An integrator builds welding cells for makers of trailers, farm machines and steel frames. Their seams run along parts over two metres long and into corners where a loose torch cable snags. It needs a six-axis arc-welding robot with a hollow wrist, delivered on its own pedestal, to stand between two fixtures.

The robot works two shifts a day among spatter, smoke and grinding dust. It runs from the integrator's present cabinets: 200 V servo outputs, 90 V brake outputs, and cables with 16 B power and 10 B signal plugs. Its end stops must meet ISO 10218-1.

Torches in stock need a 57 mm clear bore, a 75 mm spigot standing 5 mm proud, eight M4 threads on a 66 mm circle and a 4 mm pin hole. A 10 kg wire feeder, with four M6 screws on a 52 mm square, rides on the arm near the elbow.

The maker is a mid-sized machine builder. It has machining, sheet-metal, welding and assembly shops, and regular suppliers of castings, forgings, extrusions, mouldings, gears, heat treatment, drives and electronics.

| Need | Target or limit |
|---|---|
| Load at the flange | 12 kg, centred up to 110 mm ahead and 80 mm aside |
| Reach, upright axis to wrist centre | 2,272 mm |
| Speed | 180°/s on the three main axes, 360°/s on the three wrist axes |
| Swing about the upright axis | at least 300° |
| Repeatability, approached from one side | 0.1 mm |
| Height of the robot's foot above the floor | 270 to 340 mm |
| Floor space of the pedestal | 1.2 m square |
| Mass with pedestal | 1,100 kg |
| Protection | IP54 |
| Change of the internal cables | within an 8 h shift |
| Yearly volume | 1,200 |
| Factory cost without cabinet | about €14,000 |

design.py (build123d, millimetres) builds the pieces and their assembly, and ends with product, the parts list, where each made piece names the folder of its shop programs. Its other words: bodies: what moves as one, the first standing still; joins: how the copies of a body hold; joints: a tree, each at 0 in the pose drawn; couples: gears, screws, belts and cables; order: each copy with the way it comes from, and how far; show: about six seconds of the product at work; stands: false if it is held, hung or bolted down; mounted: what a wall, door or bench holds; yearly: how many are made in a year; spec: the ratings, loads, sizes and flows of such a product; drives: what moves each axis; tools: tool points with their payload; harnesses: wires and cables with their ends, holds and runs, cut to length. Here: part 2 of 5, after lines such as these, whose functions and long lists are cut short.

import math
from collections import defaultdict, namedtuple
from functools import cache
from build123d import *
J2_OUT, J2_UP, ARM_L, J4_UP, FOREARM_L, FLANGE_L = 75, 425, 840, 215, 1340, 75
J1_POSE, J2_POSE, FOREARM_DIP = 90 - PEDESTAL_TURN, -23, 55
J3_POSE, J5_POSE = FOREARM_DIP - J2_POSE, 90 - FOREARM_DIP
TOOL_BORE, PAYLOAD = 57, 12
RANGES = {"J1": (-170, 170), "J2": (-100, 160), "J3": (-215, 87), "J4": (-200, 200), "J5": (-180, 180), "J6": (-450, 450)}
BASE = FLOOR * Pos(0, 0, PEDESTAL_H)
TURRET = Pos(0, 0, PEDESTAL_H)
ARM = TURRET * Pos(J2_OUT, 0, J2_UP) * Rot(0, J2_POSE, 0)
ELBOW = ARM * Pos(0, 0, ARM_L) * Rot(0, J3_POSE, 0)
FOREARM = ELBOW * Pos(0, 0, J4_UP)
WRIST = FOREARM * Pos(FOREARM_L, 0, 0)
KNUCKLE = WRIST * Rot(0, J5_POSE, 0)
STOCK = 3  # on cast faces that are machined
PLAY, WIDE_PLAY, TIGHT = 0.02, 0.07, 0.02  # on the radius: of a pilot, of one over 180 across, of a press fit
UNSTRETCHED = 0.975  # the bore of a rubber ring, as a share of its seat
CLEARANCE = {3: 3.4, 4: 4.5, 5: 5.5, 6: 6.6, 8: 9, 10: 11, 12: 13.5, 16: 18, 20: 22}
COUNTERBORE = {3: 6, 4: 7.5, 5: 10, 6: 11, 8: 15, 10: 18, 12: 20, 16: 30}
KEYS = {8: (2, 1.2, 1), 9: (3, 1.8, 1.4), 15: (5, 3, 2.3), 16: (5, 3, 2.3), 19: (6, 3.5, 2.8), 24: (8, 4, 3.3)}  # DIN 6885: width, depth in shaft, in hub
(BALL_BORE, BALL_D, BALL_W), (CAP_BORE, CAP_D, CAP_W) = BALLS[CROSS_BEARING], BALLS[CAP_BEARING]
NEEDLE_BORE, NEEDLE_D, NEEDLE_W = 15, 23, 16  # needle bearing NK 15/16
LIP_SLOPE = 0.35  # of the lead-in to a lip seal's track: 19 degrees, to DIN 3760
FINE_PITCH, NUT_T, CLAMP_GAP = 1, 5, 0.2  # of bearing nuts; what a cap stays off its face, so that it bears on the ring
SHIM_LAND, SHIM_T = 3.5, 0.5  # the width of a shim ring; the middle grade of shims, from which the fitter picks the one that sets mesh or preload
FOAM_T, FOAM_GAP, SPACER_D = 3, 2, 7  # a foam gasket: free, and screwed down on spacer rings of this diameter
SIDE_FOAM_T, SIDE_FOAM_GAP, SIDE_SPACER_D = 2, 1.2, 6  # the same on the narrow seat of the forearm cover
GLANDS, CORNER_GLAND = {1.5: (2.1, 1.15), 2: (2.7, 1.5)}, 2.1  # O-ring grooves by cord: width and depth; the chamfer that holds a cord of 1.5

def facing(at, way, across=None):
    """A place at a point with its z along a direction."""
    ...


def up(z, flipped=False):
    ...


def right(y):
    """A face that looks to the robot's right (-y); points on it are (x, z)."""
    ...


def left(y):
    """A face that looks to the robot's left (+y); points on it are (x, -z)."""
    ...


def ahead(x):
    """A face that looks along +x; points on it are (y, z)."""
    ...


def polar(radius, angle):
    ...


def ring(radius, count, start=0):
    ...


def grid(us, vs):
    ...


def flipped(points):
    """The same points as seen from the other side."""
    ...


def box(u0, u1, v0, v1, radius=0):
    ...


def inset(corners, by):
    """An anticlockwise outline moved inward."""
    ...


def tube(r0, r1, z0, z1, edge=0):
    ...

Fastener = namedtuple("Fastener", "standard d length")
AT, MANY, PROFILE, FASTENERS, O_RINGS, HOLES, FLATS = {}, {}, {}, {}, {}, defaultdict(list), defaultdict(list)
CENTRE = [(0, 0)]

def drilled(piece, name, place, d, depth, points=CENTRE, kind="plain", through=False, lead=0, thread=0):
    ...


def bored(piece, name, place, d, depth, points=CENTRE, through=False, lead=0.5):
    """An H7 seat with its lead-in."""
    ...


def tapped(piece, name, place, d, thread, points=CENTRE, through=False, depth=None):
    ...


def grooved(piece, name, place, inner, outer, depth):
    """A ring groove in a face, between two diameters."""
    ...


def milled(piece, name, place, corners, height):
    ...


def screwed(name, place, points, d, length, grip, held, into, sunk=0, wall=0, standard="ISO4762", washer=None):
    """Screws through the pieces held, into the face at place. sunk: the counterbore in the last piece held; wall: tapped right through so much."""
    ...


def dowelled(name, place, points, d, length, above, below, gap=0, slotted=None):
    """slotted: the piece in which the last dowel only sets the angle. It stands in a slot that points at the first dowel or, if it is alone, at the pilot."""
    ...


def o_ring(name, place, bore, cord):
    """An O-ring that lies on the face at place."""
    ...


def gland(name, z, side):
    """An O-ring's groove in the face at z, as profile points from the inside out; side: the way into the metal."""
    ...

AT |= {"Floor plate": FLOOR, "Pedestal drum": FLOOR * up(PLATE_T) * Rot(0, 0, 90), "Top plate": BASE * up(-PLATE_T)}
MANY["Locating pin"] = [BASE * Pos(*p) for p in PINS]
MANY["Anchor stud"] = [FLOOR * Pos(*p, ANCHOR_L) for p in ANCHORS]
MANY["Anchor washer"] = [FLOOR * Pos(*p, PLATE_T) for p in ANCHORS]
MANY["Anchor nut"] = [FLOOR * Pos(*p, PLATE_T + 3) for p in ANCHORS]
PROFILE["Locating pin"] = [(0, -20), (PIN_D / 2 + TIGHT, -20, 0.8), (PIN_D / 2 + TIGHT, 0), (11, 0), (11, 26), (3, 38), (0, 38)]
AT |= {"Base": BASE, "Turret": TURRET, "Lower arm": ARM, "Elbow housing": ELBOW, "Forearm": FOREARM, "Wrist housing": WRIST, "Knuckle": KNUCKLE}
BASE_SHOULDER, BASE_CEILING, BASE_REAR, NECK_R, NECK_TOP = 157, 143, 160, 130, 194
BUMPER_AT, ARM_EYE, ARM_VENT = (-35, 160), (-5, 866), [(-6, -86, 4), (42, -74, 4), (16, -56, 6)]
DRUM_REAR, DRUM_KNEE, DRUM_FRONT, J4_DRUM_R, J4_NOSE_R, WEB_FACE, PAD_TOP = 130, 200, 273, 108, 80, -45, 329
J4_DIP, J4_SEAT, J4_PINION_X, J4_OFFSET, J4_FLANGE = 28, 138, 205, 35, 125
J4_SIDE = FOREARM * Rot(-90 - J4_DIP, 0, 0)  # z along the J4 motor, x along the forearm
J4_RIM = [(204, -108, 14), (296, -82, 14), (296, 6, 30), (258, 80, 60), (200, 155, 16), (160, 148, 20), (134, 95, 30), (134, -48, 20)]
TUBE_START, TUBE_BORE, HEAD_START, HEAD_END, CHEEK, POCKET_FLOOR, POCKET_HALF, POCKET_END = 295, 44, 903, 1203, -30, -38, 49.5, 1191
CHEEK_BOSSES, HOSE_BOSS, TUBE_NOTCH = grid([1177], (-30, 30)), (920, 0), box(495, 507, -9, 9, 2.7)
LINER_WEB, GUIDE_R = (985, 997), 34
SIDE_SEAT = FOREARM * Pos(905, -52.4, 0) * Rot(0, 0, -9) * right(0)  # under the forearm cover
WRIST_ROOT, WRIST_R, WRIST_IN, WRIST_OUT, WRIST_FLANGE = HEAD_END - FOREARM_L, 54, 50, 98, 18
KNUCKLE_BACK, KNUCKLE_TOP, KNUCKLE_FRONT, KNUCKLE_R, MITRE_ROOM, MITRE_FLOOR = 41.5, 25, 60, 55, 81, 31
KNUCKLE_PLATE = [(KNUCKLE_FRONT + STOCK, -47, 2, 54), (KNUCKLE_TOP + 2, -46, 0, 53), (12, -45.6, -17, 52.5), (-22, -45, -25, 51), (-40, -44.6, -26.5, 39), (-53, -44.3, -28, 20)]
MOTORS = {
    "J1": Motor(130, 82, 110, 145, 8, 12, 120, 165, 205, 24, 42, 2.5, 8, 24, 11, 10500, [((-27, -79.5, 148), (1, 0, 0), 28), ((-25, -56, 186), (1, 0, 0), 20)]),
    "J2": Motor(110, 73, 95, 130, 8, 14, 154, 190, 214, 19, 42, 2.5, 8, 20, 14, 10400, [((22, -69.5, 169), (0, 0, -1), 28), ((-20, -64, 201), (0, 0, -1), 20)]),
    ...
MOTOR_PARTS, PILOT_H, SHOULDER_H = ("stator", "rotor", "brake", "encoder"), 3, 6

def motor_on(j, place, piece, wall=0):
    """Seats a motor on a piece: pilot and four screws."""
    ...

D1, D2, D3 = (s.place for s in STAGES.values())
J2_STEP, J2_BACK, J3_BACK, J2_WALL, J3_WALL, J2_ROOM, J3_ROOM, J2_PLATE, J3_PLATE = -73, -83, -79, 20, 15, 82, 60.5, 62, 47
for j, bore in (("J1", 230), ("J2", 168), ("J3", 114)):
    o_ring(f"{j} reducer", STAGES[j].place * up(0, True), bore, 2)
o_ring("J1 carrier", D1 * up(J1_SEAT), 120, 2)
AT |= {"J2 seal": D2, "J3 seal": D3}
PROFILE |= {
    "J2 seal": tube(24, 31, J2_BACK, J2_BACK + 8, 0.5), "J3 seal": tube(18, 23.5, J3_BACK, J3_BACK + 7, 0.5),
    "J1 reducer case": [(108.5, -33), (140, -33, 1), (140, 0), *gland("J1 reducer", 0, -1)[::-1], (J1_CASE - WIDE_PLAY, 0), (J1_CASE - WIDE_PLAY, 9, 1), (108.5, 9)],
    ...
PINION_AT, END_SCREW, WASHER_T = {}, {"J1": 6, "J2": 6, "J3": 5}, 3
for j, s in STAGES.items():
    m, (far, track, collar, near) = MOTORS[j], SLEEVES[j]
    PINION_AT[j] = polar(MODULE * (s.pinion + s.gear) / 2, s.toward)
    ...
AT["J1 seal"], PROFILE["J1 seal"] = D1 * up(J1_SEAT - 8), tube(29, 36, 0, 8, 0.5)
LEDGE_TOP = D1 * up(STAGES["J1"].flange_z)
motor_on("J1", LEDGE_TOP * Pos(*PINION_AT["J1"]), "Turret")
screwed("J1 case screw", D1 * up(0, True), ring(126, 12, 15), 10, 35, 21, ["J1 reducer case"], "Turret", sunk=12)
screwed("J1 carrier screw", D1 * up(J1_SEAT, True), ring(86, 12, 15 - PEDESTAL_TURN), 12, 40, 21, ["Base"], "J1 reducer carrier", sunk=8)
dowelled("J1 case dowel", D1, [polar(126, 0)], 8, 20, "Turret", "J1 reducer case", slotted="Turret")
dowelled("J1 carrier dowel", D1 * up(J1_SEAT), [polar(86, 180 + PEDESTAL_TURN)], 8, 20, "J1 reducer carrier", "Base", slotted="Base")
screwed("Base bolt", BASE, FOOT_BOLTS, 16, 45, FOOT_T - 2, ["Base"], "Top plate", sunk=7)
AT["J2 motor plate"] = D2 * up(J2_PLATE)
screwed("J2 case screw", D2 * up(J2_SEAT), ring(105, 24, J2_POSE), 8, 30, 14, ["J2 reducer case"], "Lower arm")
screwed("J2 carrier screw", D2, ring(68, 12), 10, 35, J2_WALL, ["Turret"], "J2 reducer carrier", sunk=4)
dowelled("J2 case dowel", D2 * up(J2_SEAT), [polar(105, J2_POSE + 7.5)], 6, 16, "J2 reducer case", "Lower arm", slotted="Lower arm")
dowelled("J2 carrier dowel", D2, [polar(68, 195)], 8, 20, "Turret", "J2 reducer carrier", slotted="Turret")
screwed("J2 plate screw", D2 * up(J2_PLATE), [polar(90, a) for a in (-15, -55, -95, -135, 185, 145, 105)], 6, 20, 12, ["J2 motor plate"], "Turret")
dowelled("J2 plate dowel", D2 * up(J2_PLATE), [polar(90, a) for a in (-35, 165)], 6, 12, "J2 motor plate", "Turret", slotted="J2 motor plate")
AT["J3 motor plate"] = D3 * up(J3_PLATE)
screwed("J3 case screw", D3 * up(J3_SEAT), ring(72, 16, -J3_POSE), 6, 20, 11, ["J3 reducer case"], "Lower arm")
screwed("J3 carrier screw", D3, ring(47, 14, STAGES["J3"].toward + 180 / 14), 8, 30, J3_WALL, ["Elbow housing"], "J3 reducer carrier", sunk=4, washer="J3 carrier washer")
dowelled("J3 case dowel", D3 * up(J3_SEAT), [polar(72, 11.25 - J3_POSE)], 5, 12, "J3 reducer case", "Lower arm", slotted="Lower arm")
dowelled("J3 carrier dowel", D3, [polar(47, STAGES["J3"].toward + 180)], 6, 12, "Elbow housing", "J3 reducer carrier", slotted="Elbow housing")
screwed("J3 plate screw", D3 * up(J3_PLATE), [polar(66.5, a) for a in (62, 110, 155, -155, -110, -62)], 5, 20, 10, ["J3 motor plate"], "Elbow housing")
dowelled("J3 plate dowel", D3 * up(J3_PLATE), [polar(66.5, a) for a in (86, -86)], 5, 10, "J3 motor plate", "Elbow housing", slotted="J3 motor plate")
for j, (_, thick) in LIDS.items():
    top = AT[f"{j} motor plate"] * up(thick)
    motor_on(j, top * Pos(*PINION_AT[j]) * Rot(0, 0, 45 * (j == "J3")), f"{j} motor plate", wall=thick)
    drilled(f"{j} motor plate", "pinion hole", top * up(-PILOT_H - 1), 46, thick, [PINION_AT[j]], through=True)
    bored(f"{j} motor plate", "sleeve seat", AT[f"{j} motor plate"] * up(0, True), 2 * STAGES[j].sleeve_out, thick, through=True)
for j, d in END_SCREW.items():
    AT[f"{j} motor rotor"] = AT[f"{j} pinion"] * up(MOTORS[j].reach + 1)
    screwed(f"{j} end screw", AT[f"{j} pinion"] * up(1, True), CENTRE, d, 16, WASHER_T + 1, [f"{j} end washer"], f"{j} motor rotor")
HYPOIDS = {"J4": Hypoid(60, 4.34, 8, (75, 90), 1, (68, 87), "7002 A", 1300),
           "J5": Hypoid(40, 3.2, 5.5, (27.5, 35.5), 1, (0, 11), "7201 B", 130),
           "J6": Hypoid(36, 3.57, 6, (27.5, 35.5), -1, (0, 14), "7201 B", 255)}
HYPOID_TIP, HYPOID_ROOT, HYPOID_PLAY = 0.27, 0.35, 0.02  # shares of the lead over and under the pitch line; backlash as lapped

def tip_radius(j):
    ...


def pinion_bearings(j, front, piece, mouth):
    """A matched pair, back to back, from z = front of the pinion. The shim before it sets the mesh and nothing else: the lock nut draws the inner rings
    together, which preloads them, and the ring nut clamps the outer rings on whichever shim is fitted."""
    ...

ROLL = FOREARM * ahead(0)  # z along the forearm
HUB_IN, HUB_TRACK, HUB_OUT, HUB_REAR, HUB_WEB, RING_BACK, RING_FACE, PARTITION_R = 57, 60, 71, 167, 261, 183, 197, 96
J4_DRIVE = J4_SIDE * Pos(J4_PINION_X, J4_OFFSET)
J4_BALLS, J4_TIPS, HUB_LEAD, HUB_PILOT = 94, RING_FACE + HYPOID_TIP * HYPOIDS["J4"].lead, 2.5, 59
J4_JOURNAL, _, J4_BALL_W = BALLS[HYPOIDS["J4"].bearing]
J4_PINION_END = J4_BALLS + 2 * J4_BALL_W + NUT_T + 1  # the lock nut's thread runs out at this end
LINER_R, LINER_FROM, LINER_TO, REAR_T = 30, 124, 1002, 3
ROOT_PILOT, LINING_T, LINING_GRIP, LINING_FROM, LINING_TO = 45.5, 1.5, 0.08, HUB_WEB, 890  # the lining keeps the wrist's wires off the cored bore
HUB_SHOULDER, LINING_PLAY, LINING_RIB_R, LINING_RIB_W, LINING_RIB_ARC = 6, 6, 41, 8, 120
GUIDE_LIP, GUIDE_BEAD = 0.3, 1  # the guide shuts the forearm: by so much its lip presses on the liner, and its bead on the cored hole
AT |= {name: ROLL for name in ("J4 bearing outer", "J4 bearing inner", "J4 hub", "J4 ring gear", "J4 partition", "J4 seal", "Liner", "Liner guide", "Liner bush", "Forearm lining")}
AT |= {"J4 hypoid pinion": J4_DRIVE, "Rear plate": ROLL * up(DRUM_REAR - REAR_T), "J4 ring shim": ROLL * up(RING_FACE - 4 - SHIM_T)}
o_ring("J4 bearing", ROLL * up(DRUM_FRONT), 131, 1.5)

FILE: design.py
PROFILE |= {
    "J4 bearing outer": [(62.5, DRUM_FRONT - 3), (65 - PLAY, DRUM_FRONT - 3, 0.5), (65 - PLAY, DRUM_FRONT), *gland("J4 bearing", DRUM_FRONT, 1),
                         (79, DRUM_FRONT), (79, TUBE_START - 1, 2), (62.5, TUBE_START - 1)],
    "J4 bearing inner": [(TUBE_BORE, DRUM_FRONT), (HUB_PILOT, DRUM_FRONT), (HUB_PILOT, DRUM_FRONT - 3, 0.5), (62, DRUM_FRONT - 3), (62, TUBE_START), (ROOT_PILOT - PLAY, TUBE_START),
                         (ROOT_PILOT - PLAY, TUBE_START + 3, 0.5), (TUBE_BORE, TUBE_START + 3)],
    "J4 hub": [(HUB_IN, HUB_REAR, 1), (HUB_TRACK - LIP_SLOPE * HUB_LEAD, HUB_REAR), (HUB_TRACK, HUB_REAR + HUB_LEAD), (HUB_TRACK, RING_FACE - 4), (HUB_OUT, RING_FACE - 4, 0.5),
               (HUB_OUT, 212, 0.5), (62, 221), (62, DRUM_FRONT - 4, 0.5), (HUB_PILOT - PLAY, DRUM_FRONT - 4), (HUB_PILOT - PLAY, DRUM_FRONT, 0.5),
               (TUBE_BORE - LINING_GRIP, DRUM_FRONT, 0.5), (TUBE_BORE - LINING_GRIP, HUB_WEB), (TUBE_BORE - LINING_T, HUB_WEB, 0.3),
               (TUBE_BORE - LINING_T, HUB_WEB - HUB_SHOULDER, 2), (HUB_IN, HUB_WEB - HUB_SHOULDER)],
    "J4 ring gear": [(HUB_TRACK + PLAY, RING_BACK), (90, RING_BACK, 1), (90, J4_TIPS), (75, J4_TIPS), (75, RING_FACE - 4 - SHIM_T), (HUB_TRACK + PLAY, RING_FACE - 4 - SHIM_T, 0.5)],
    "J4 hypoid pinion": [(0, 68), (tip_radius("J4"), 68), (tip_radius("J4"), 89), (10, 90), (10, J4_BALLS), (J4_JOURNAL / 2, J4_BALLS), (J4_JOURNAL / 2, J4_PINION_END, 0.5),
                         (0, J4_PINION_END)],
    "J4 partition": [(70, 166, 0.5), (PARTITION_R + 0.045, 166, 0.5), (PARTITION_R + 0.045, 176, 1), (91.5, 176), (91.5, 179, 0.5), (73, 179, 0.5), (73, 176),
                     (63, 176, 0.5), (63, 174), (70, 174)],
    "J4 seal": tube(HUB_TRACK, 70, 166, 174, 0.5),
    "Liner": tube(TOOL_BORE / 2, LINER_R, LINER_FROM, LINER_TO),
    "Forearm lining": tube(TUBE_BORE - LINING_T, TUBE_BORE, LINING_FROM, LINING_TO),
    "Liner guide": [(LINER_R + 0.3, LINER_WEB[0] - 3, 2), (GUIDE_R + 5, LINER_WEB[0] - 3, 1), (GUIDE_R + 5, LINER_WEB[0]), (GUIDE_R, LINER_WEB[0]),
                    (GUIDE_R, LINER_WEB[1] - 5), (GUIDE_R + GUIDE_BEAD, LINER_WEB[1] - 3), (GUIDE_R, LINER_WEB[1] - 1), (GUIDE_R, LINER_WEB[1]),
                    (GUIDE_R + 1.5, LINER_WEB[1]), (GUIDE_R - 1, LINER_WEB[1] + 4), (LINER_R + 1.5, LINER_WEB[1] + 4), (LINER_R + 1.5, LINER_WEB[0] + 2),
                    (LINER_R + 0.5, LINER_WEB[1] - 5), (LINER_R - GUIDE_LIP, LINER_WEB[1] - 5), (LINER_R + 0.3, LINER_WEB[0] + 2)],
    "Liner bush": [(TOOL_BORE / 2, LINER_FROM - 4, 1), (45, LINER_FROM - 4, 1), (45, DRUM_REAR - REAR_T), (33.7, DRUM_REAR - REAR_T), (33.7, 134, 1),
                   (LINER_R + 0.08, 134, 1), (LINER_R + 0.08, LINER_FROM), (TOOL_BORE / 2, LINER_FROM)]}
milled("Elbow housing", "rear face", ROLL * up(DRUM_REAR, True), box(-130, 130, -130, 114, 11), 12)
bored("Elbow housing", "partition seat", ROLL * up(DRUM_REAR, True), 2 * PARTITION_R, 176 - DRUM_REAR, lead=1)
milled("Elbow housing", "bearing face", ROLL * up(DRUM_FRONT), J4_NOSE_R + 3, 26)
bored("Elbow housing", "bearing pilot", ROLL * up(DRUM_FRONT), 130, 24, through=True)
milled("Elbow housing", "cover seat", J4_SIDE * up(J4_SEAT - FOAM_GAP), inset(J4_RIM, -8), 8)
milled("Elbow housing", "motor face", J4_DRIVE * up(J4_FLANGE), 43, 20)
motor_on("J4", J4_DRIVE * up(J4_FLANGE), "Elbow housing")
pinion_bearings("J4", J4_BALLS, "Elbow housing", J4_FLANGE - PILOT_H)
drilled("Elbow housing", "pinion way", J4_DRIVE * up(J4_BALLS - SHIM_T), 23, 27, through=True)
tapped("J4 partition", "puller holes", ROLL * up(166, True), 6, 7, ring(82, 3, 90))
milled("Forearm", "root face", ROLL * up(TUBE_START, True), 66, 6)
bored("Forearm", "root pilot", ROLL * up(TUBE_START, True), 2 * ROOT_PILOT, 4, lead=0.3)
drilled("Forearm", "lining seat", ROLL * up(TUBE_START + 4, True), 2 * TUBE_BORE + 0.4, 34)
screwed("J4 bearing screw", ROLL * up(DRUM_FRONT), ring(71, 12, 15), 5, 25, 15, ["J4 bearing outer"], "Elbow housing", sunk=6)
FOREARM_SCREWS = ring(51, 16)
screwed("Forearm screw", ROLL * up(TUBE_START, True), FOREARM_SCREWS, 5, 50, TUBE_START - HUB_WEB, ["J4 bearing inner", "J4 hub"], "Forearm")
drilled("J4 hub", "screw heads", ROLL * up(HUB_WEB - HUB_SHOULDER, True), COUNTERBORE[5], HUB_SHOULDER, FOREARM_SCREWS, "counterbore")
screwed("J4 ring screw", ROLL * up(RING_FACE - 4, True), ring(65.5, 8), 5, 20, 10, ["J4 ring shim", "J4 ring gear"], "J4 hub")
drilled("J4 ring shim", "bore", AT["J4 ring shim"] * up(SHIM_T), 120.6, SHIM_T, through=True)
screwed("Rear plate screw", ROLL * up(DRUM_REAR, True), ring(102, 8, 22.5), 5, 12, REAR_T, ["Rear plate"], "Elbow housing")
screwed("Bush screw", ROLL * up(DRUM_REAR - REAR_T, True), ring(39.5, 4, 45), 3, 10, 7, ["Liner bush"], "Rear plate", wall=REAR_T, standard="ISO7380")
drilled("Rear plate", "bush hole", ROLL * up(DRUM_REAR), 68, REAR_T, through=True)

# ---------------------------------------------------------------- J5 and J6: two motors in tandem, two hypoid sets and a mitre pair
BEND, CROSS, SPIN = WRIST * right(0), KNUCKLE * right(0), KNUCKLE * ahead(0)  # z along J5 on either side of it, and along J6
LINES = {"J5": (-76, 18, 1049), "J6": (-79, -18, 1163)}  # y and z of each pinion's line, and x of its motor's flange
PINION_TIP, NEEDLE_FRONT, WRIST_BALLS, PINION_REAR, BRACKET_T = 1318.5, 1298, 1229, 1191, 10
J5_IN, J5_OUT, SPIGOT_R, SPIGOT_END, SHAFT_END, GEAR_ROOM_R = 48, 63, 17.5, 60, 97, 36.5
MITRE_BACK, J6_IN, J6_OUT, SPINDLE_END, RETAINER_END = 48, 54, 62, 59.6, 70
SPINDLE_SEAL, J5_SEAL, PINION_SEAL = (60, 66, 4), (68, 75, 3), (NEEDLE_BORE, 24, 7)  # bore, outside, width
J6_BORE, FLANGE_R, FLANGE_LEAD, SEAL_REAR = 35, 37.5, 1.5, NEEDLE_FRONT - NEEDLE_W - PINION_SEAL[2]
MITRE_MODULE, MITRE_TEETH, MITRE_FACE = 2.5, 30, 6
# The J6 ring gear lies between the cross shaft's two bearings: one in the J5 hub, one in the J5 cap. Both gears push toward the cap.
# A graded shim on either side of the hub's bearing sets each mesh; a third, in the cap, preloads the two bearings against each other.
HUB_GRIP, CAP_GRIP = 0.01, 0.02  # on the diameter of the outer rings: M6 in the hub; N6 in the aluminium cap, which is put on warm
CROSS_BALLS, CAP_BALLS, CROSS_KEYS = 43, WRIST_OUT - 4, {"Ring key": (80, 25)}  # keys: middle, length
# The mitre gear is pressed on the hardened cross shaft over two flats. The ring gear is pushed on over its key, and has two threads to draw it off
MITRE_SEAT, MITRE_FLAT, CROSS_SHIM_T, J5_SHIM_R = 10, 7.7, 2, 32
J6_HUB, J6_WEB, J6_BACK, CROSS_WASHER_R = CROSS_BALLS + BALL_W + CROSS_SHIM_T, 87, 92, 10
J5_CIRCLES = 45, 83  # the bolt circles of a crossed roller bearing of the size RU66
MITRE_BORE, MITRE_WEB, SPINDLE_COLLAR = 30.3, 34.5, 38
MOUNT_EAR, MOUNT_HALF, MOUNT_FOOT, MOUNT_HEEL = (38, 59), 48, 10, {"J5": 0, "J6": 10}  # the screws' distance from the shaft; half the foot, its height, and how far it runs back
COUPLING_D, COUPLING_L, COUPLING_HUB, COUPLING_WAY = 25, 27, 10.5, 28
AT |= {"J5 bearing outer": BEND, "J5 cap": BEND}
AT |= {name: CROSS for name in ("J5 bearing inner", "J5 hub", "J5 ring gear", "J6 ring gear", "Cross shaft", "Cross washer", "Cross mitre gear", "J5 seal")}
AT |= {name: SPIN for name in ("J6 bearing outer", "J6 bearing inner", "J6 spindle", "J6 retainer", "J6 seal", "J6 spindle seal", "Tool flange")}
AT |= {"Spindle mitre gear": SPIN * Rot(0, 0, 180 / MITRE_TEETH), "J5 ring shim": CROSS * up(J5_OUT), "Mitre shim": SPIN * up(MITRE_BACK)}
o_ring("J5 cap", BEND * up(WRIST_OUT, True), 73, 1.5)
o_ring("J6 retainer", SPIN * up(KNUCKLE_FRONT + CLAMP_GAP, True), 86, 1.5)
for j, (y, z, flange) in LINES.items():
    line = FOREARM * facing((0, y, z), (-1, 0, 0))  # z runs back from the wrist
    AT |= {f"{j} hypoid pinion": line * up(-PINION_TIP), f"{j} motor mount": line * up(-flange - BRACKET_T)}
    needle, balls, root, rear = (PINION_TIP - x for x in (NEEDLE_FRONT, WRIST_BALLS, HEAD_END, PINION_REAR))
    PROFILE[f"{j} hypoid pinion"] = [(0, 0), (tip_radius(j), 0), (tip_radius(j), needle - 5), (NEEDLE_BORE / 2, needle - 2), (NEEDLE_BORE / 2, balls - 6), (8.5, balls - 5), (8.5, balls),
                                     (6, balls), (6, root, 0.5), (4.5, root), (4.5, rear, 0.5), (0, rear)]
    AT[f"{j} needle bearing"], MANY[f"{j} coupling"] = line * up(-NEEDLE_FRONT), [line * up(-PINION_REAR - COUPLING_HUB)]
    AT[f"{j} pinion seal"], PROFILE[f"{j} pinion seal"] = line * up(NEEDLE_W - NEEDLE_FRONT), tube(PINION_SEAL[0] / 2, PINION_SEAL[1] / 2, 0, PINION_SEAL[2], 0.5)
    pinion_bearings(j, balls, "Wrist housing", root)
    motor_on(j, line * up(-flange), f"{j} motor mount", wall=BRACKET_T)
    drilled(f"{j} motor mount", "shaft hole", line * up(-flange - PILOT_H - 1), COUPLING_WAY, BRACKET_T, through=True)
MOUNT_SCREWS = {j: [(flange + BRACKET_T / 2 - MOUNT_HEEL[j], z - math.copysign(e, z)) for e in MOUNT_EAR] for j, (_, z, flange) in LINES.items()}
screwed("J5 mount screw", FOREARM * right(POCKET_FLOOR), MOUNT_SCREWS["J5"], 5, 16, MOUNT_FOOT, ["J5 motor mount"], "Forearm", wall=CHEEK - POCKET_FLOOR + 0.5)
drilled("Forearm", "spot faces", FOREARM * left(CHEEK + 1), 11, 2.6, flipped(MOUNT_SCREWS["J6"]), "counterbore")
screwed("J6 mount screw", FOREARM * left(POCKET_FLOOR), flipped(MOUNT_SCREWS["J6"]), 5, 16, CHEEK - 1.6 - POCKET_FLOOR, ["Forearm"], "J6 motor mount", wall=MOUNT_FOOT, standard="ISO7380")
milled("J6 motor mount", "motor face", AT["J6 motor stator"], box(-45, POCKET_FLOOR - MOUNT_FOOT - LINES["J6"][0], -45, 45, 8.5), MOUNT_HEEL["J6"] + 1)
PINION_LINES = [(y, z) for y, z, _ in LINES.values()]
SHAFT_GAP = COUPLING_L - 2 * COUPLING_HUB
SHAFT_FROM, SHAFT_TO = LINES["J5"][2] + MOTORS["J5"].reach + 1.5, PINION_REAR - SHAFT_GAP
SHAFT_L = SHAFT_TO - SHAFT_FROM
AT["J5 drive shaft"] = FOREARM * facing((SHAFT_TO, *PINION_LINES[0]), (-1, 0, 0))
MANY["J5 coupling"].append(AT["J5 drive shaft"] * up(SHAFT_L - COUPLING_HUB))
J5_TIPS, J6_TIPS = (-LINES[j][0] - HYPOIDS[j].side * (HYPOIDS[j].radius - HYPOID_TIP * HYPOIDS[j].lead) for j in LINES)
PROFILE |= {
    "J5 bearing outer": tube(33.25, 47.5, J5_IN, J5_OUT, 0.5),
    "J5 bearing inner": tube(SPIGOT_R, 33, J5_IN, J5_OUT, 0.5),
    "J5 hub": [(12.2, KNUCKLE_BACK), (52 - PLAY, KNUCKLE_BACK, 0.5), (52 - PLAY, J5_IN - 0.5, 0.5), (30, J5_IN - 0.5), (30, J5_IN), (SPIGOT_R - 0.005, J5_IN), (SPIGOT_R - 0.005, SPIGOT_END, 0.5),
               ((BALL_D - HUB_GRIP) / 2, SPIGOT_END, 0.3), ((BALL_D - HUB_GRIP) / 2, CROSS_BALLS), (12.2, CROSS_BALLS)],
    "J5 ring gear": [(14.5, SPIGOT_END + 0.5), (SPIGOT_R - 0.005, SPIGOT_END + 0.5, 0.3), (SPIGOT_R - 0.005, J5_OUT + SHIM_T), (35.5, J5_OUT + SHIM_T), (35.5, J5_TIPS), (27.5, J5_TIPS),
                     (27.5, 67), (14.5, 67)],
    "J6 ring gear": [(BALL_BORE / 2, J6_HUB, 0.3), (13, J6_HUB), (13, J6_WEB), (27.5, J6_WEB), (27.5, J6_TIPS), (35.5, J6_TIPS), (35.5, J6_BACK, 0.5), (15, J6_BACK), (15, CAP_BALLS),
                     (CAP_BORE / 2 + 0.003, CAP_BALLS), (CAP_BORE / 2 + 0.003, CAP_BALLS + CAP_W, 0.5), (CROSS_WASHER_R + 0.5, CAP_BALLS + CAP_W),
                     (CROSS_WASHER_R + 0.5, SHAFT_END + 1), (BALL_BORE / 2, SHAFT_END + 1)],
    "Cross shaft": [(0, 31.6), (12.5, 31.6, 0.3), (12.5, 33.5), (MITRE_SEAT, 33.5), (MITRE_SEAT, 40.7, 0.4), (BALL_BORE / 2, 40.7), (BALL_BORE / 2, SHAFT_END, 0.5), (0, SHAFT_END)],
    "Cross washer": tube(CLEARANCE[5] / 2, CROSS_WASHER_R, SHAFT_END + 1, SHAFT_END + 1 + WASHER_T),
    "J5 cap": [(0, CAP_BALLS), (GEAR_ROOM_R - 0.005, CAP_BALLS, 0.5), (GEAR_ROOM_R - 0.005, WRIST_OUT), (53, WRIST_OUT), (53, 104), (50, 108), (30, 112), (0, 112)],
    "J6 bearing outer": tube(39.1, 43, J6_IN, J6_OUT, 0.3),
    "J6 bearing inner": tube(J6_BORE, 38.9, J6_IN, J6_OUT, 0.5),
    "J6 spindle": [(TOOL_BORE / 2, KNUCKLE_TOP, 0.3), (SPINDLE_SEAL[0] / 2, KNUCKLE_TOP, 0.5), (SPINDLE_SEAL[0] / 2, 34), (MITRE_BORE + 2 * TIGHT, 35), (MITRE_BORE + 2 * TIGHT, MITRE_BACK + SHIM_T),
                   (SPINDLE_COLLAR, MITRE_BACK + SHIM_T, 0.5), (SPINDLE_COLLAR, J6_IN), (J6_BORE, J6_IN), (J6_BORE, SPINDLE_END, 0.3), (TOOL_BORE / 2, SPINDLE_END, 0.3)],
    "Tool flange": [(TOOL_BORE / 2, SPINDLE_END + CLAMP_GAP, 0.3), (J6_BORE - PLAY, SPINDLE_END + CLAMP_GAP, 0.3), (J6_BORE - PLAY, J6_OUT), (FLANGE_R, J6_OUT), (FLANGE_R, FLANGE_L - FLANGE_LEAD),
                    (FLANGE_R - LIP_SLOPE * FLANGE_LEAD, FLANGE_L), (TOOL_BORE / 2, FLANGE_L, 0.3)],
    "J6 retainer": [(40, J6_OUT), (43 + PLAY, J6_OUT), (43 + PLAY, KNUCKLE_FRONT + CLAMP_GAP), (53, KNUCKLE_FRONT + CLAMP_GAP, 0.5), (53, RETAINER_END, 0.5), (42.5, RETAINER_END, 0.5),
                    (42.5, RETAINER_END - 6), (40, RETAINER_END - 6)],  # the bearing's outer ring is its pilot
    "J6 seal": tube(FLANGE_R, 42.5, RETAINER_END - 6, RETAINER_END, 0.5),
    "J6 spindle seal": tube(SPINDLE_SEAL[0] / 2, SPINDLE_SEAL[1] / 2, MITRE_FLOOR - SPINDLE_SEAL[2], MITRE_FLOOR, 0.3),
    "J5 seal": tube(UNSTRETCHED * J5_SEAL[0] / 2, J5_SEAL[1] / 2, J5_IN - J5_SEAL[2], J5_IN, 0.3),  # its lip runs on the ground face of the bearing's outer ring
    "J5 drive shaft": tube(0, 4.5, 0, SHAFT_L),
    "Coupling": tube(4.5, COUPLING_D / 2, 0, COUPLING_L, 0.4)}
MANY |= {"Cross bearing": [CROSS * up(CROSS_BALLS)], "Cross shim": [CROSS * up(z - CROSS_SHIM_T) for z in (CROSS_BALLS, J6_HUB)],
         "Cap bearing": [BEND * up(CAP_BALLS)], "Cap shim": [BEND * up(CAP_BALLS + CAP_W)]}
tapped("J6 ring gear", "puller holes", CROSS * up(J6_BACK), 5, J6_BACK - J6_WEB, ring(24.5, 2, 90), through=True)
for side in (1, -1):
    milled("Cross shaft", "driving flat", CROSS * facing((side * MITRE_FLAT, 0, 36), (side, 0, 0), (0, 0, 1)), box(-12, 12, -20, 20, 6), 6)
MITRE_PINS = ring(35, 2)
FASTENERS["Mitre dowel"], MANY["Mitre dowel"] = Fastener("ISO2338", 3, 8), [SPIN * up(MITRE_BACK + 3.5, True) * Pos(*p) for p in MITRE_PINS]
bored("J6 spindle", "Mitre dowel", SPIN * up(MITRE_BACK + SHIM_T, True), 3, 3.2, MITRE_PINS, lead=0)
bored("Spindle mitre gear", "Mitre dowel", SPIN * up(MITRE_BACK), 3, 5, MITRE_PINS, lead=0.3)
drilled("Mitre shim", "dowel holes", AT["Mitre shim"] * up(SHIM_T), 3.2, SHIM_T, MITRE_PINS, through=True)
drilled("Mitre shim", "bore", AT["Mitre shim"] * up(SHIM_T), 2 * MITRE_BORE + 0.6, SHIM_T, through=True)
KEYED = {name: ("Cross shaft", BALL_BORE, *size) for name, size in CROSS_KEYS.items()} | {"Pinion key": ("J5 drive shaft", 9, 5.5, 8), "Coupling key": ("J5 drive shaft", 9, SHAFT_L - 5.5, 8)}
for name, (shaft, d, middle, length) in KEYED.items():
    width, deep, _ = KEYS[d]
    AT[name] = AT[shaft] * facing((d / 2 - deep, 0, middle), (1, 0, 0), (0, 0, 1))
    milled(shaft, name.lower() + " seat", AT[name], box(-length / 2, length / 2, -width / 2, width / 2, width / 2), deep + 0.2)

milled("Forearm", "wrist face", ROLL * up(HEAD_END), box(-120, -15, -70, 70, 11), 6)
drilled("Forearm", "coupling ways", ROLL * up(HEAD_END), COUPLING_WAY, HEAD_END - POCKET_END, PINION_LINES, through=True)
milled("Forearm", "end wall", FOREARM * right(-60), box(POCKET_END - 16, POCKET_END, 0.2 - POCKET_HALF, POCKET_HALF - 0.2, 5.2), 45)
for y, points, d in ((CHEEK + 3, CHEEK_BOSSES, 5), (63, [HOSE_BOSS], 6)):
    for p in points:
        milled("Forearm", "boss", FOREARM * left(y) * Pos(*p), 13 if y < 0 else 36, 4)
    tapped("Forearm", "hose clamp holes", FOREARM * left(y), d, d + 2, points)
milled("Forearm", "notch", FOREARM * left(52.5), TUBE_NOTCH, 5)
milled("Forearm", "cover seat", SIDE_SEAT * up(-SIDE_FOAM_GAP), box(-4, 330, -80, 80, 11), 9)
for j, (_, _, flange) in LINES.items():  # the mount's foot slides between two walls up to a shoulder, whose corners are relieved
    wall, shoulder = MOUNT_HALF + PLAY, flange + BRACKET_T
    milled("Forearm", f"{j} mount seat", FOREARM * right(POCKET_FLOOR), box(flange - MOUNT_HEEL[j] - 25, shoulder, -wall, wall, 8.5), 5)
    for z in (-wall, wall - 18):
        milled("Forearm", f"{j} mount relief", FOREARM * right(POCKET_FLOOR), box(flange - 10, shoulder + 9, z, z + 18, 8.5), 5)
milled("Wrist housing", "root face", ROLL * up(HEAD_END, True), box(-120, -15, -70, 70, 11), 6)
drilled("Wrist housing", "pinion ways", ROLL * up(WRIST_BALLS + SHIM_T, True), PINION_SEAL[1] + 1, SEAL_REAR - WRIST_BALLS - SHIM_T, flipped(PINION_LINES), "counterbore")
bored("Wrist housing", "pinion seals", ROLL * up(SEAL_REAR, True), *PINION_SEAL[1:], flipped(PINION_LINES), lead=0)
bored("Wrist housing", "needle bearings", ROLL * up(NEEDLE_FRONT - NEEDLE_W, True), NEEDLE_D - 2 * TIGHT, NEEDLE_W, flipped(PINION_LINES), lead=0)  # a tight seat, as light metal needs
drilled("Wrist housing", "pinion ways", ROLL * up(NEEDLE_FRONT, True), 17, 21, flipped(PINION_LINES), through=True)
milled("Wrist housing", "screw ledge", BEND * up(WRIST_IN - 2, True), box(WRIST_ROOT + WRIST_FLANGE, -90, -70, 70, 9), 22)
milled("Wrist housing", "bearing face", BEND * up(WRIST_IN, True), WRIST_R + 8, 6)
bored("Wrist housing", "bearing seat", BEND * up(WRIST_IN, True), 95, J5_OUT - WRIST_IN)
milled("Wrist housing", "cap face", BEND * Pos(7, 0, WRIST_OUT), WRIST_R + 8, 8)
bored("Wrist housing", "gear room", BEND * up(J5_OUT, True), 2 * GEAR_ROOM_R, WRIST_OUT - J5_OUT, through=True, lead=0)  # it centres the cap, and so is bored in line with the bearing's seat
drilled("Wrist housing", "O-ring corner", BEND * up(WRIST_OUT), 2 * GEAR_ROOM_R, CORNER_GLAND + 1, kind="chamfer", lead=CORNER_GLAND)
screwed("Wrist screw", ROLL * up(HEAD_END), grid([-39], (-38, -19, 0, 19, 38)), 6, 30, WRIST_FLANGE, ["Wrist housing"], "Forearm")
screwed("Wrist inner screw", ROLL * up(HEAD_END, True), grid([-68], (-39, 39)), 6, 25, HEAD_END - POCKET_END, ["Forearm"], "Wrist housing")
dowelled("Wrist dowel", ROLL * up(HEAD_END), grid([-53], (-30, 30)), 6, 12, "Wrist housing", "Forearm", slotted="Forearm")
screwed("J5 bearing screw", BEND * up(J5_OUT, True), ring(J5_CIRCLES[1] / 2, 8), 4, 18, 10.5, ["J5 bearing outer"], "Wrist housing", sunk=4.5)
screwed("J5 ring screw", CROSS * up(J5_IN), ring(J5_CIRCLES[0] / 2, 8, J5_POSE), 4, 25, 19, ["J5 bearing inner", "J5 ring shim", "J5 ring gear"], "J5 hub", wall=J5_IN - KNUCKLE_BACK)
drilled("J5 ring shim", "bore", AT["J5 ring shim"] * up(SHIM_T), 2 * SPIGOT_R + 0.6, SHIM_T, through=True)
bored("J5 cap", "bearing seat", BEND * up(CAP_BALLS, True), CAP_D - CAP_GRIP, CAP_W + SHIM_T)
drilled("J5 cap", "recess", BEND * up(CAP_BALLS + CAP_W + SHIM_T, True), CAP_D - 2 * SHIM_LAND, 3.5, kind="counterbore")
screwed("J5 cap screw", BEND * up(WRIST_OUT), ring(45, 6), 4, 12, 4.5, ["J5 cap"], "Wrist housing", sunk=9)
bored("Knuckle", "hub seat", CROSS * up(57), 104, 57 - KNUCKLE_BACK, lead=0)
milled("Knuckle", "relief", CROSS * up(WRIST_IN - 1), WRIST_R + 16, 8)
drilled("Knuckle", "cross gear room", CROSS * up(KNUCKLE_BACK), MITRE_ROOM, KNUCKLE_BACK - MITRE_WEB)
grooved("Knuckle", "room for the teeth", CROSS * up(MITRE_WEB), 2 * MITRE_FLOOR + 0.4, MITRE_ROOM, MITRE_WEB - MITRE_FLOOR)
drilled("Knuckle", "room for the shaft's head", CROSS * up(MITRE_WEB), 32, MITRE_WEB - MITRE_FLOOR)
grooved("J5 hub", "seal groove", CROSS * up(J5_IN - 0.5), *J5_SEAL[:2], J5_SEAL[2] - 0.5)
milled("Knuckle", "front face", SPIN * up(KNUCKLE_FRONT), 76, 6)
bored("Knuckle", "bearing seat", SPIN * up(KNUCKLE_FRONT), 86, KNUCKLE_FRONT - J6_IN, lead=CORNER_GLAND - CLAMP_GAP)
drilled("Knuckle", "spindle gear room", SPIN * up(J6_IN), MITRE_ROOM - 0.6, J6_IN - MITRE_FLOOR)
bored("Knuckle", "seal seat", SPIN * up(MITRE_FLOOR), *SPINDLE_SEAL[1:], lead=0.3)
drilled("Knuckle", "tool bore", SPIN * up(MITRE_FLOOR - SPINDLE_SEAL[2]), SPINDLE_SEAL[0] + 1, 3.5)
drilled("Knuckle", "torch cable way", SPIN * up(KNUCKLE_PLATE[-1][0], True), TOOL_BORE, KNUCKLE_TOP - KNUCKLE_PLATE[-1][0], through=True)  # the full bore runs on along the plate
screwed("Cross screw", CROSS * up(SHAFT_END), CENTRE, 5, 12, WASHER_T + 1, ["Cross washer"], "Cross shaft")
screwed("J5 hub screw", CROSS * up(KNUCKLE_BACK), [polar(45.5, a) for a in (55, 105, 155, -155, -105, -55)], 4, 8, 2, ["J5 hub"], "Knuckle", sunk=4)
screwed("J6 retainer screw", SPIN * up(KNUCKLE_FRONT), ring(48.5, 6, 30), 3, 12, 6.5, ["J6 retainer"], "Knuckle", sunk=3.5)
screwed("Flange screw", SPIN * up(SPINDLE_END), ring(32, 8, 22.5), 3, 16, 11, ["Tool flange"], "J6 spindle", sunk=FLANGE_L - SPINDLE_END - 11)
dowelled("Flange dowel", SPIN * up(SPINDLE_END), ring(31.75, 2, 90), 3, 8, "Tool flange", "J6 spindle", CLAMP_GAP, slotted="Tool flange")
tapped("Tool flange", "tool holes", SPIN * up(FLANGE_L), 4, 7, ring(33, 8))  # hollow tool flange: 8 x M4 on PCD 66
bored("Tool flange", "tool pin", SPIN * up(FLANGE_L), 4, 6, [polar(33, 10.5)], lead=0)

# ---------------------------------------------------------------- covers
COVER_WALL, COVER_FOOT, WELL_R = 3, 3, 4.1
SHOULDER_RIM, SHOULDER_DEPTH, SHOULDER_EDGE, SHOULDER_CROWN = -34, 240, 32, 520
SHOULDER_FRONT, SHOULDER_TOP = 208, 573
SHOULDER = [(-260, 270, 50), (SHOULDER_FRONT, 270, 45), (SHOULDER_FRONT, 503, 108), (62, SHOULDER_TOP, 300), (-125, SHOULDER_TOP, 130), (-260, 430, 60)]
SHOULDER_TRIM = [(-300, 230, 0), (250, 230, 0), (250, 312, 0), (165, 312, 25), (104, 366, 25), (-92, 366, 30), (-235, 592, 0), (-300, 592, 0)]
J3_HOOD = [(-86, -80, 34), (65, -80, 80), (156, 8, 44), (85, 86, 75), (-86, 86, 34)]
J3_CROWN = [(-84, -60, 36), (75, -72, 80), (166, 3, 46), (92, 78, 75), (-84, 68, 36)]
J3_HOOD_ROWS = [(0, 0), (45, 2), (85, 5), (118, 9), (142, 15), (156, 22), (163, 32)]  # height, drawn in by
J3_HOOD_SCREWS = {(-71, -65): -135, (-71, 71): 135, (40, 80): 90}  # each with the way that its recess opens
J4_HOOD_TOP = [(206, -30, 8), (256, -22, 8), (262, 14, 14), (246, 66, 20), (206, 92, 8), (170, 86, 8), (154, 64, 14), (154, 0, 12)]

J4_HOOD_H, J4_HOOD_SKIRT, J4_HOOD_SCREWS = 96, 26, {(206, -99): -100, (288, -76): -37, (289, -4): 10, (249, 80): 35, (195, 146): 70, (140.5, 80): 180, (140.5, -30): 180}
J4_BOSSES, J4_BOSS_R, J4_BOSS_H = list(J4_HOOD_SCREWS)[3:5], 8, 18  # under the two screws where the pocket's wall leans away
SIDE_HOOD = [(2, -60, 8), (200, -60, 200), (268, -58, 60), (297, -53, 6), (297, 53, 6), (268, 58, 60), (200, 60, 200), (2, 60, 8)]
SIDE_GASKET = inset(SIDE_HOOD, 0.5)  # squeezed, the foam stays behind the rim
SIDE_HOOD_RAMP, SIDE_HOOD_TOP, SIDE_HOOD_EDGE = [(905, -46), (927, -112), (1190, -116), (1200, -96)], 75, 11
SIDE_HOOD_SCREWS = {(x, z): math.copysign(90, z) for x, z in grid((16, 156, 256), (-54.5, 54.5))}
AT |= {"Shoulder cover": TURRET * left(SHOULDER_RIM), "J3 cover": D3 * up(J3_PLATE), "J4 cover": J4_SIDE * up(J4_SEAT), "Forearm cover": SIDE_SEAT}
screwed("J3 cover screw", AT["J3 cover"], J3_HOOD_SCREWS, 4, 10, COVER_FOOT, ["J3 cover"], "Elbow housing")
AT["J4 gasket"] = AT["J4 cover"] * up(-FOAM_GAP)
screwed("J4 cover screw", AT["J4 gasket"], J4_HOOD_SCREWS, 4, 12, COVER_FOOT + FOAM_GAP, ["J4 cover"], "Elbow housing")
MANY["J4 cover spacer"] = [AT["J4 gasket"] * Pos(*p) for p in J4_HOOD_SCREWS]
drilled("J4 gasket", "spacer holes", AT["J4 gasket"] * up(FOAM_T), SPACER_D, FOAM_T, J4_HOOD_SCREWS, through=True)
milled("J4 gasket", "window", AT["J4 gasket"], inset(J4_RIM, 13), FOAM_T)
AT["Forearm gasket"] = SIDE_SEAT * up(-SIDE_FOAM_GAP)
screwed("Forearm cover screw", AT["Forearm gasket"], SIDE_HOOD_SCREWS, 4, 10, COVER_FOOT + SIDE_FOAM_GAP, ["Forearm cover"], "Forearm")
MANY["Forearm cover spacer"] = [AT["Forearm gasket"] * Pos(*p) for p in SIDE_HOOD_SCREWS]
drilled("Forearm gasket", "spacer holes", AT["Forearm gasket"] * up(SIDE_FOAM_T), SIDE_SPACER_D, SIDE_FOAM_T, SIDE_HOOD_SCREWS, through=True)
milled("Forearm gasket", "window", AT["Forearm gasket"], box(9, 290, -POCKET_HALF, POCKET_HALF, 4), SIDE_FOAM_T)

# ---------------------------------------------------------------- end stops: each meets a degree or two past its joint's range
# J1: a hardened pin under the turret meets a steel post on the base, with 17 kN at the drive's peak.
STOP_PIN = Fastener("ISO2338", 20, 60)
J1_STOP_R, J1_STOP_SEAT, J1_STOP_T, J1_POST_T, J1_STOP_FOOT, J1_PIN_OUT = 151.5, 158, 20, 12, 11, 20
J1_STOP_SIDE = [(53, 0, 1), (53, J1_STOP_FOOT, 2), (20, J1_STOP_FOOT, 6), (12.5, 45, 20), (12.5, 63, 3)]
J1_STOP = J1_STOP_SIDE + [(-u, v, r) for u, v, r in reversed(J1_STOP_SIDE)]
STOP_SEAT = BASE * Pos(0, -J1_STOP_R, J1_STOP_SEAT)
AT["J1 stop"] = STOP_SEAT * right(J1_STOP_T / 2)
milled("J1 stop", "post", AT["J1 stop"] * up(J1_POST_T), box(-35, 35, 26, 80, 9), J1_STOP_T - J1_POST_T)  # the feeder line passes it
milled("Base", "stop seat", STOP_SEAT, box(-85, 85, -37, 19, 11), 5)
screwed("J1 stop screw", STOP_SEAT, ring(38, 2), 12, 30, J1_STOP_FOOT, ["J1 stop"], "Base")
AT["J1 stop pin"] = D1 * up(STOP_PIN.length - J1_PIN_OUT, True) * Pos(-J1_STOP_R, 0)
milled("Turret", "stop pin face", D1 * up(0, True), box(-205, -145, -45, 45, 11), 6)
bored("Turret", "stop pin", D1 * up(0, True), STOP_PIN.d, STOP_PIN.length - J1_PIN_OUT, [(-J1_STOP_R, 0)])
# J2 and J3: a hard rubber ring is squeezed between a steel pin and the flat of a cast lug, with 18 and 10 kN at the drives' peak.
# An overrun at full speed, reach and load (1.1 and 0.5 kJ) bends the tough pin, by 17 degrees at 180 kN and by 29 degrees at 85 kN; it is then changed.
# The pins' deep seats bear 240 and 115 kN, and so outlast them
J2_STOP, J2_PIN_R, J2_PIN_L, J2_SPIGOT, J2_RING_R = ARM * Pos(BUMPER_AT[0], 0, BUMPER_AT[1]) * left(-139), 20, 31, 70, 28
J2_POST_R, J2_PIN_GRIP = 34, 40
J3_BUMPER_AT, J3_PIN_R, J3_PIN_OUT, J3_SHANK_R, J3_SHANK_L, J3_RING_R, OVERRUN = (103, 28), 10, 26, 16, 42, 14, 1.2
J3_WEB_R, J3_WEB_ARC, J3_WEB_H = 78, 90, 62  # a web ties the J3 lug to the arm's hub over this arc, and stays under the pin's end
J3_STOP = ELBOW * right(-46) * Pos(*J3_BUMPER_AT)
AT |= {"J2 stop pin": J2_STOP, "J2 bumper": J2_STOP, "J3 stop pin": J3_STOP, "J3 bumper": J3_STOP}
PROFILE |= {"J2 stop pin": tube(0, J2_PIN_R - PLAY, -J2_SPIGOT, J2_PIN_L, 1),
            "J3 stop pin": [(0, -J3_SHANK_L), (J3_SHANK_R + TIGHT, -J3_SHANK_L, 1), (J3_SHANK_R + TIGHT, 0, 0.5), (J3_PIN_R, 0, 0.8), (J3_PIN_R, J3_PIN_OUT, 2), (0, J3_PIN_OUT)],
            "J2 bumper": tube(UNSTRETCHED * J2_PIN_R, J2_RING_R, 0, J2_PIN_L - 1, 1), "J3 bumper": tube(UNSTRETCHED * J3_PIN_R, J3_RING_R, 0, J3_PIN_OUT - 2, 1)}
drilled("Lower arm", "J2 stop face", J2_STOP * up(8), 2 * J2_RING_R + 5, 8, kind="counterbore")
bored("Lower arm", "J2 stop seat", J2_STOP, 2 * J2_PIN_R, J2_SPIGOT)
screwed("J2 stop screw", J2_STOP * up(-J2_SPIGOT), CENTRE, 12, 60, J2_PIN_GRIP, ["J2 stop pin"], "Lower arm", sunk=J2_SPIGOT + J2_PIN_L - J2_PIN_GRIP)
drilled("Elbow housing", "J3 stop face", J3_STOP * up(4), 2 * J3_SHANK_R + 10, 4, kind="counterbore")
bored("Elbow housing", "J3 stop pin", J3_STOP, 2 * J3_SHANK_R, J3_SHANK_L)
drilled("Elbow housing", "knock-out hole", J3_STOP * up(-J3_SHANK_L), 8, 7, [(9, 4)], through=True)


def j3_lug():
    """The outline of the arm's lug at its root: each flat lies along the ring at one end of the travel, less the draft."""
    middle, corners = math.degrees(math.atan2(*J3_BUMPER_AT[::-1])), []
    for limit, side in zip(RANGES["J3"], (1, -1)):
        angle = middle - limit + side * OVERRUN
        corners += [(*tuple(Vector(r, side * (J3_RING_R - 2)).rotate(Axis.Z, angle))[:2], 3) for r in (97, 138)[::side]]
    return corners


def j3_web():
    """The outline of the web: from the lug's outer corners it spreads into the hub."""
    _, first, last, _ = j3_lug()
    middle = math.degrees(math.atan2(first[1] + last[1], first[0] + last[0]))
    return [polar(J3_WEB_R, middle - J3_WEB_ARC / 2), first, last, polar(J3_WEB_R, middle + J3_WEB_ARC / 2), polar(J3_WEB_R, middle)]


# ---------------------------------------------------------------- zero marks: two grooves across each joint are in line at its zero
MARK_W, MARK_DEEP = 2, 1


def zero_mark(piece, face, angle, r0, r1, under=False):
    floor = face * Rot(0, 0, angle) * Pos((r0 + r1) / 2, 0) * up(0, under) * up(-MARK_DEEP)
    milled(piece, "zero mark", floor, box((r0 - r1) / 2, (r1 - r0) / 2, -MARK_W / 2, MARK_W / 2, MARK_W / 2), MARK_DEEP + 0.2)


MARKS = {"J1": -20, "J2": -7.5, "J3": 191.25, "J4": 56.25, "J5": 130, "J6": -11}  # between two screws
zero_mark("Base", TURRET * up(NECK_TOP), MARKS["J1"], 122, 133)
zero_mark("J1 reducer case", D1 * up(-33), MARKS["J1"] + J1_POSE, 128, 142, under=True)
zero_mark("Turret", D2, MARKS["J2"], 100, 120, under=True)
zero_mark("J2 reducer case", D2 * up(-14), MARKS["J2"] + J2_POSE, 104, 117)
zero_mark("Elbow housing", D3 * up(2), MARKS["J3"], 74, 84, under=True)
zero_mark("J3 reducer case", D3 * up(-28), MARKS["J3"] - J3_POSE, 70, 82)
zero_mark("J4 bearing outer", ROLL * up(TUBE_START - 1), MARKS["J4"], 64, 76)
zero_mark("Forearm", ROLL * up(TUBE_START), MARKS["J4"], 54, 60, under=True)
zero_mark("Wrist housing", BEND * up(WRIST_IN), MARKS["J5"], 50, 57, under=True)
zero_mark("J5 hub", CROSS * up(J5_IN - 0.5), MARKS["J5"], 46, 54)
zero_mark("J6 retainer", SPIN * up(RETAINER_END), MARKS["J6"], 44.5, 55)
zero_mark("Tool flange", SPIN * up(FLANGE_L), MARKS["J6"], 34, 40)

# ---------------------------------------------------------------- pads, eye bolts and plugs
SIDE_PAD = (167, 45)


def fitting(name, place, piece, d, thread, spot, deep=4, depth=None, blind=False):
    """A threaded fitting on a spot face; with a depth, its hole goes right through, unless it is blind."""
    MANY.setdefault(name, []).append(place)
    if spot:
        drilled(piece, name, place * up(deep), spot, deep, kind="counterbore")
    tapped(piece, name, place, d, thread, through=bool(depth) and not blind, depth=depth)


EYE_PAD = TURRET * Pos(104, -66, 536)
milled("Turret", "eye bolt pad", EYE_PAD, box(-18, 45, -55, 50, 11), 10)
fitting("Eye bolt", EYE_PAD, "Turret", 10, 21, 0)
fitting("Eye bolt", LEDGE_TOP * Pos(-169, 63), "Turret", 10, 21, 0)
# Each gear room has a grease inlet and an outlet
PLUGS = {"Base plug": (10, 8), "Turret plug": (10, 8), "Elbow plug": (10, 8), "Wrist plug": (6, 6), "Knuckle plug": (5, 5)}  # thread, length
DRAIN_Z, DRAIN_R, DRAIN_FACE = 151, 48, NECK_R - STOCK  # the plug seals on a face that is cut all round, into shoulder and neck
fitting("Turret plug", TURRET * Pos(8, 0, 265) * left(146), "Turret", 10, 12, 18, 7, depth=40)
fitting("Base plug", BASE * up(DRAIN_Z) * ahead(DRAIN_FACE), "Base", 10, 12, 16, 8, depth=DRAIN_FACE - DRAIN_R + 5, blind=True)
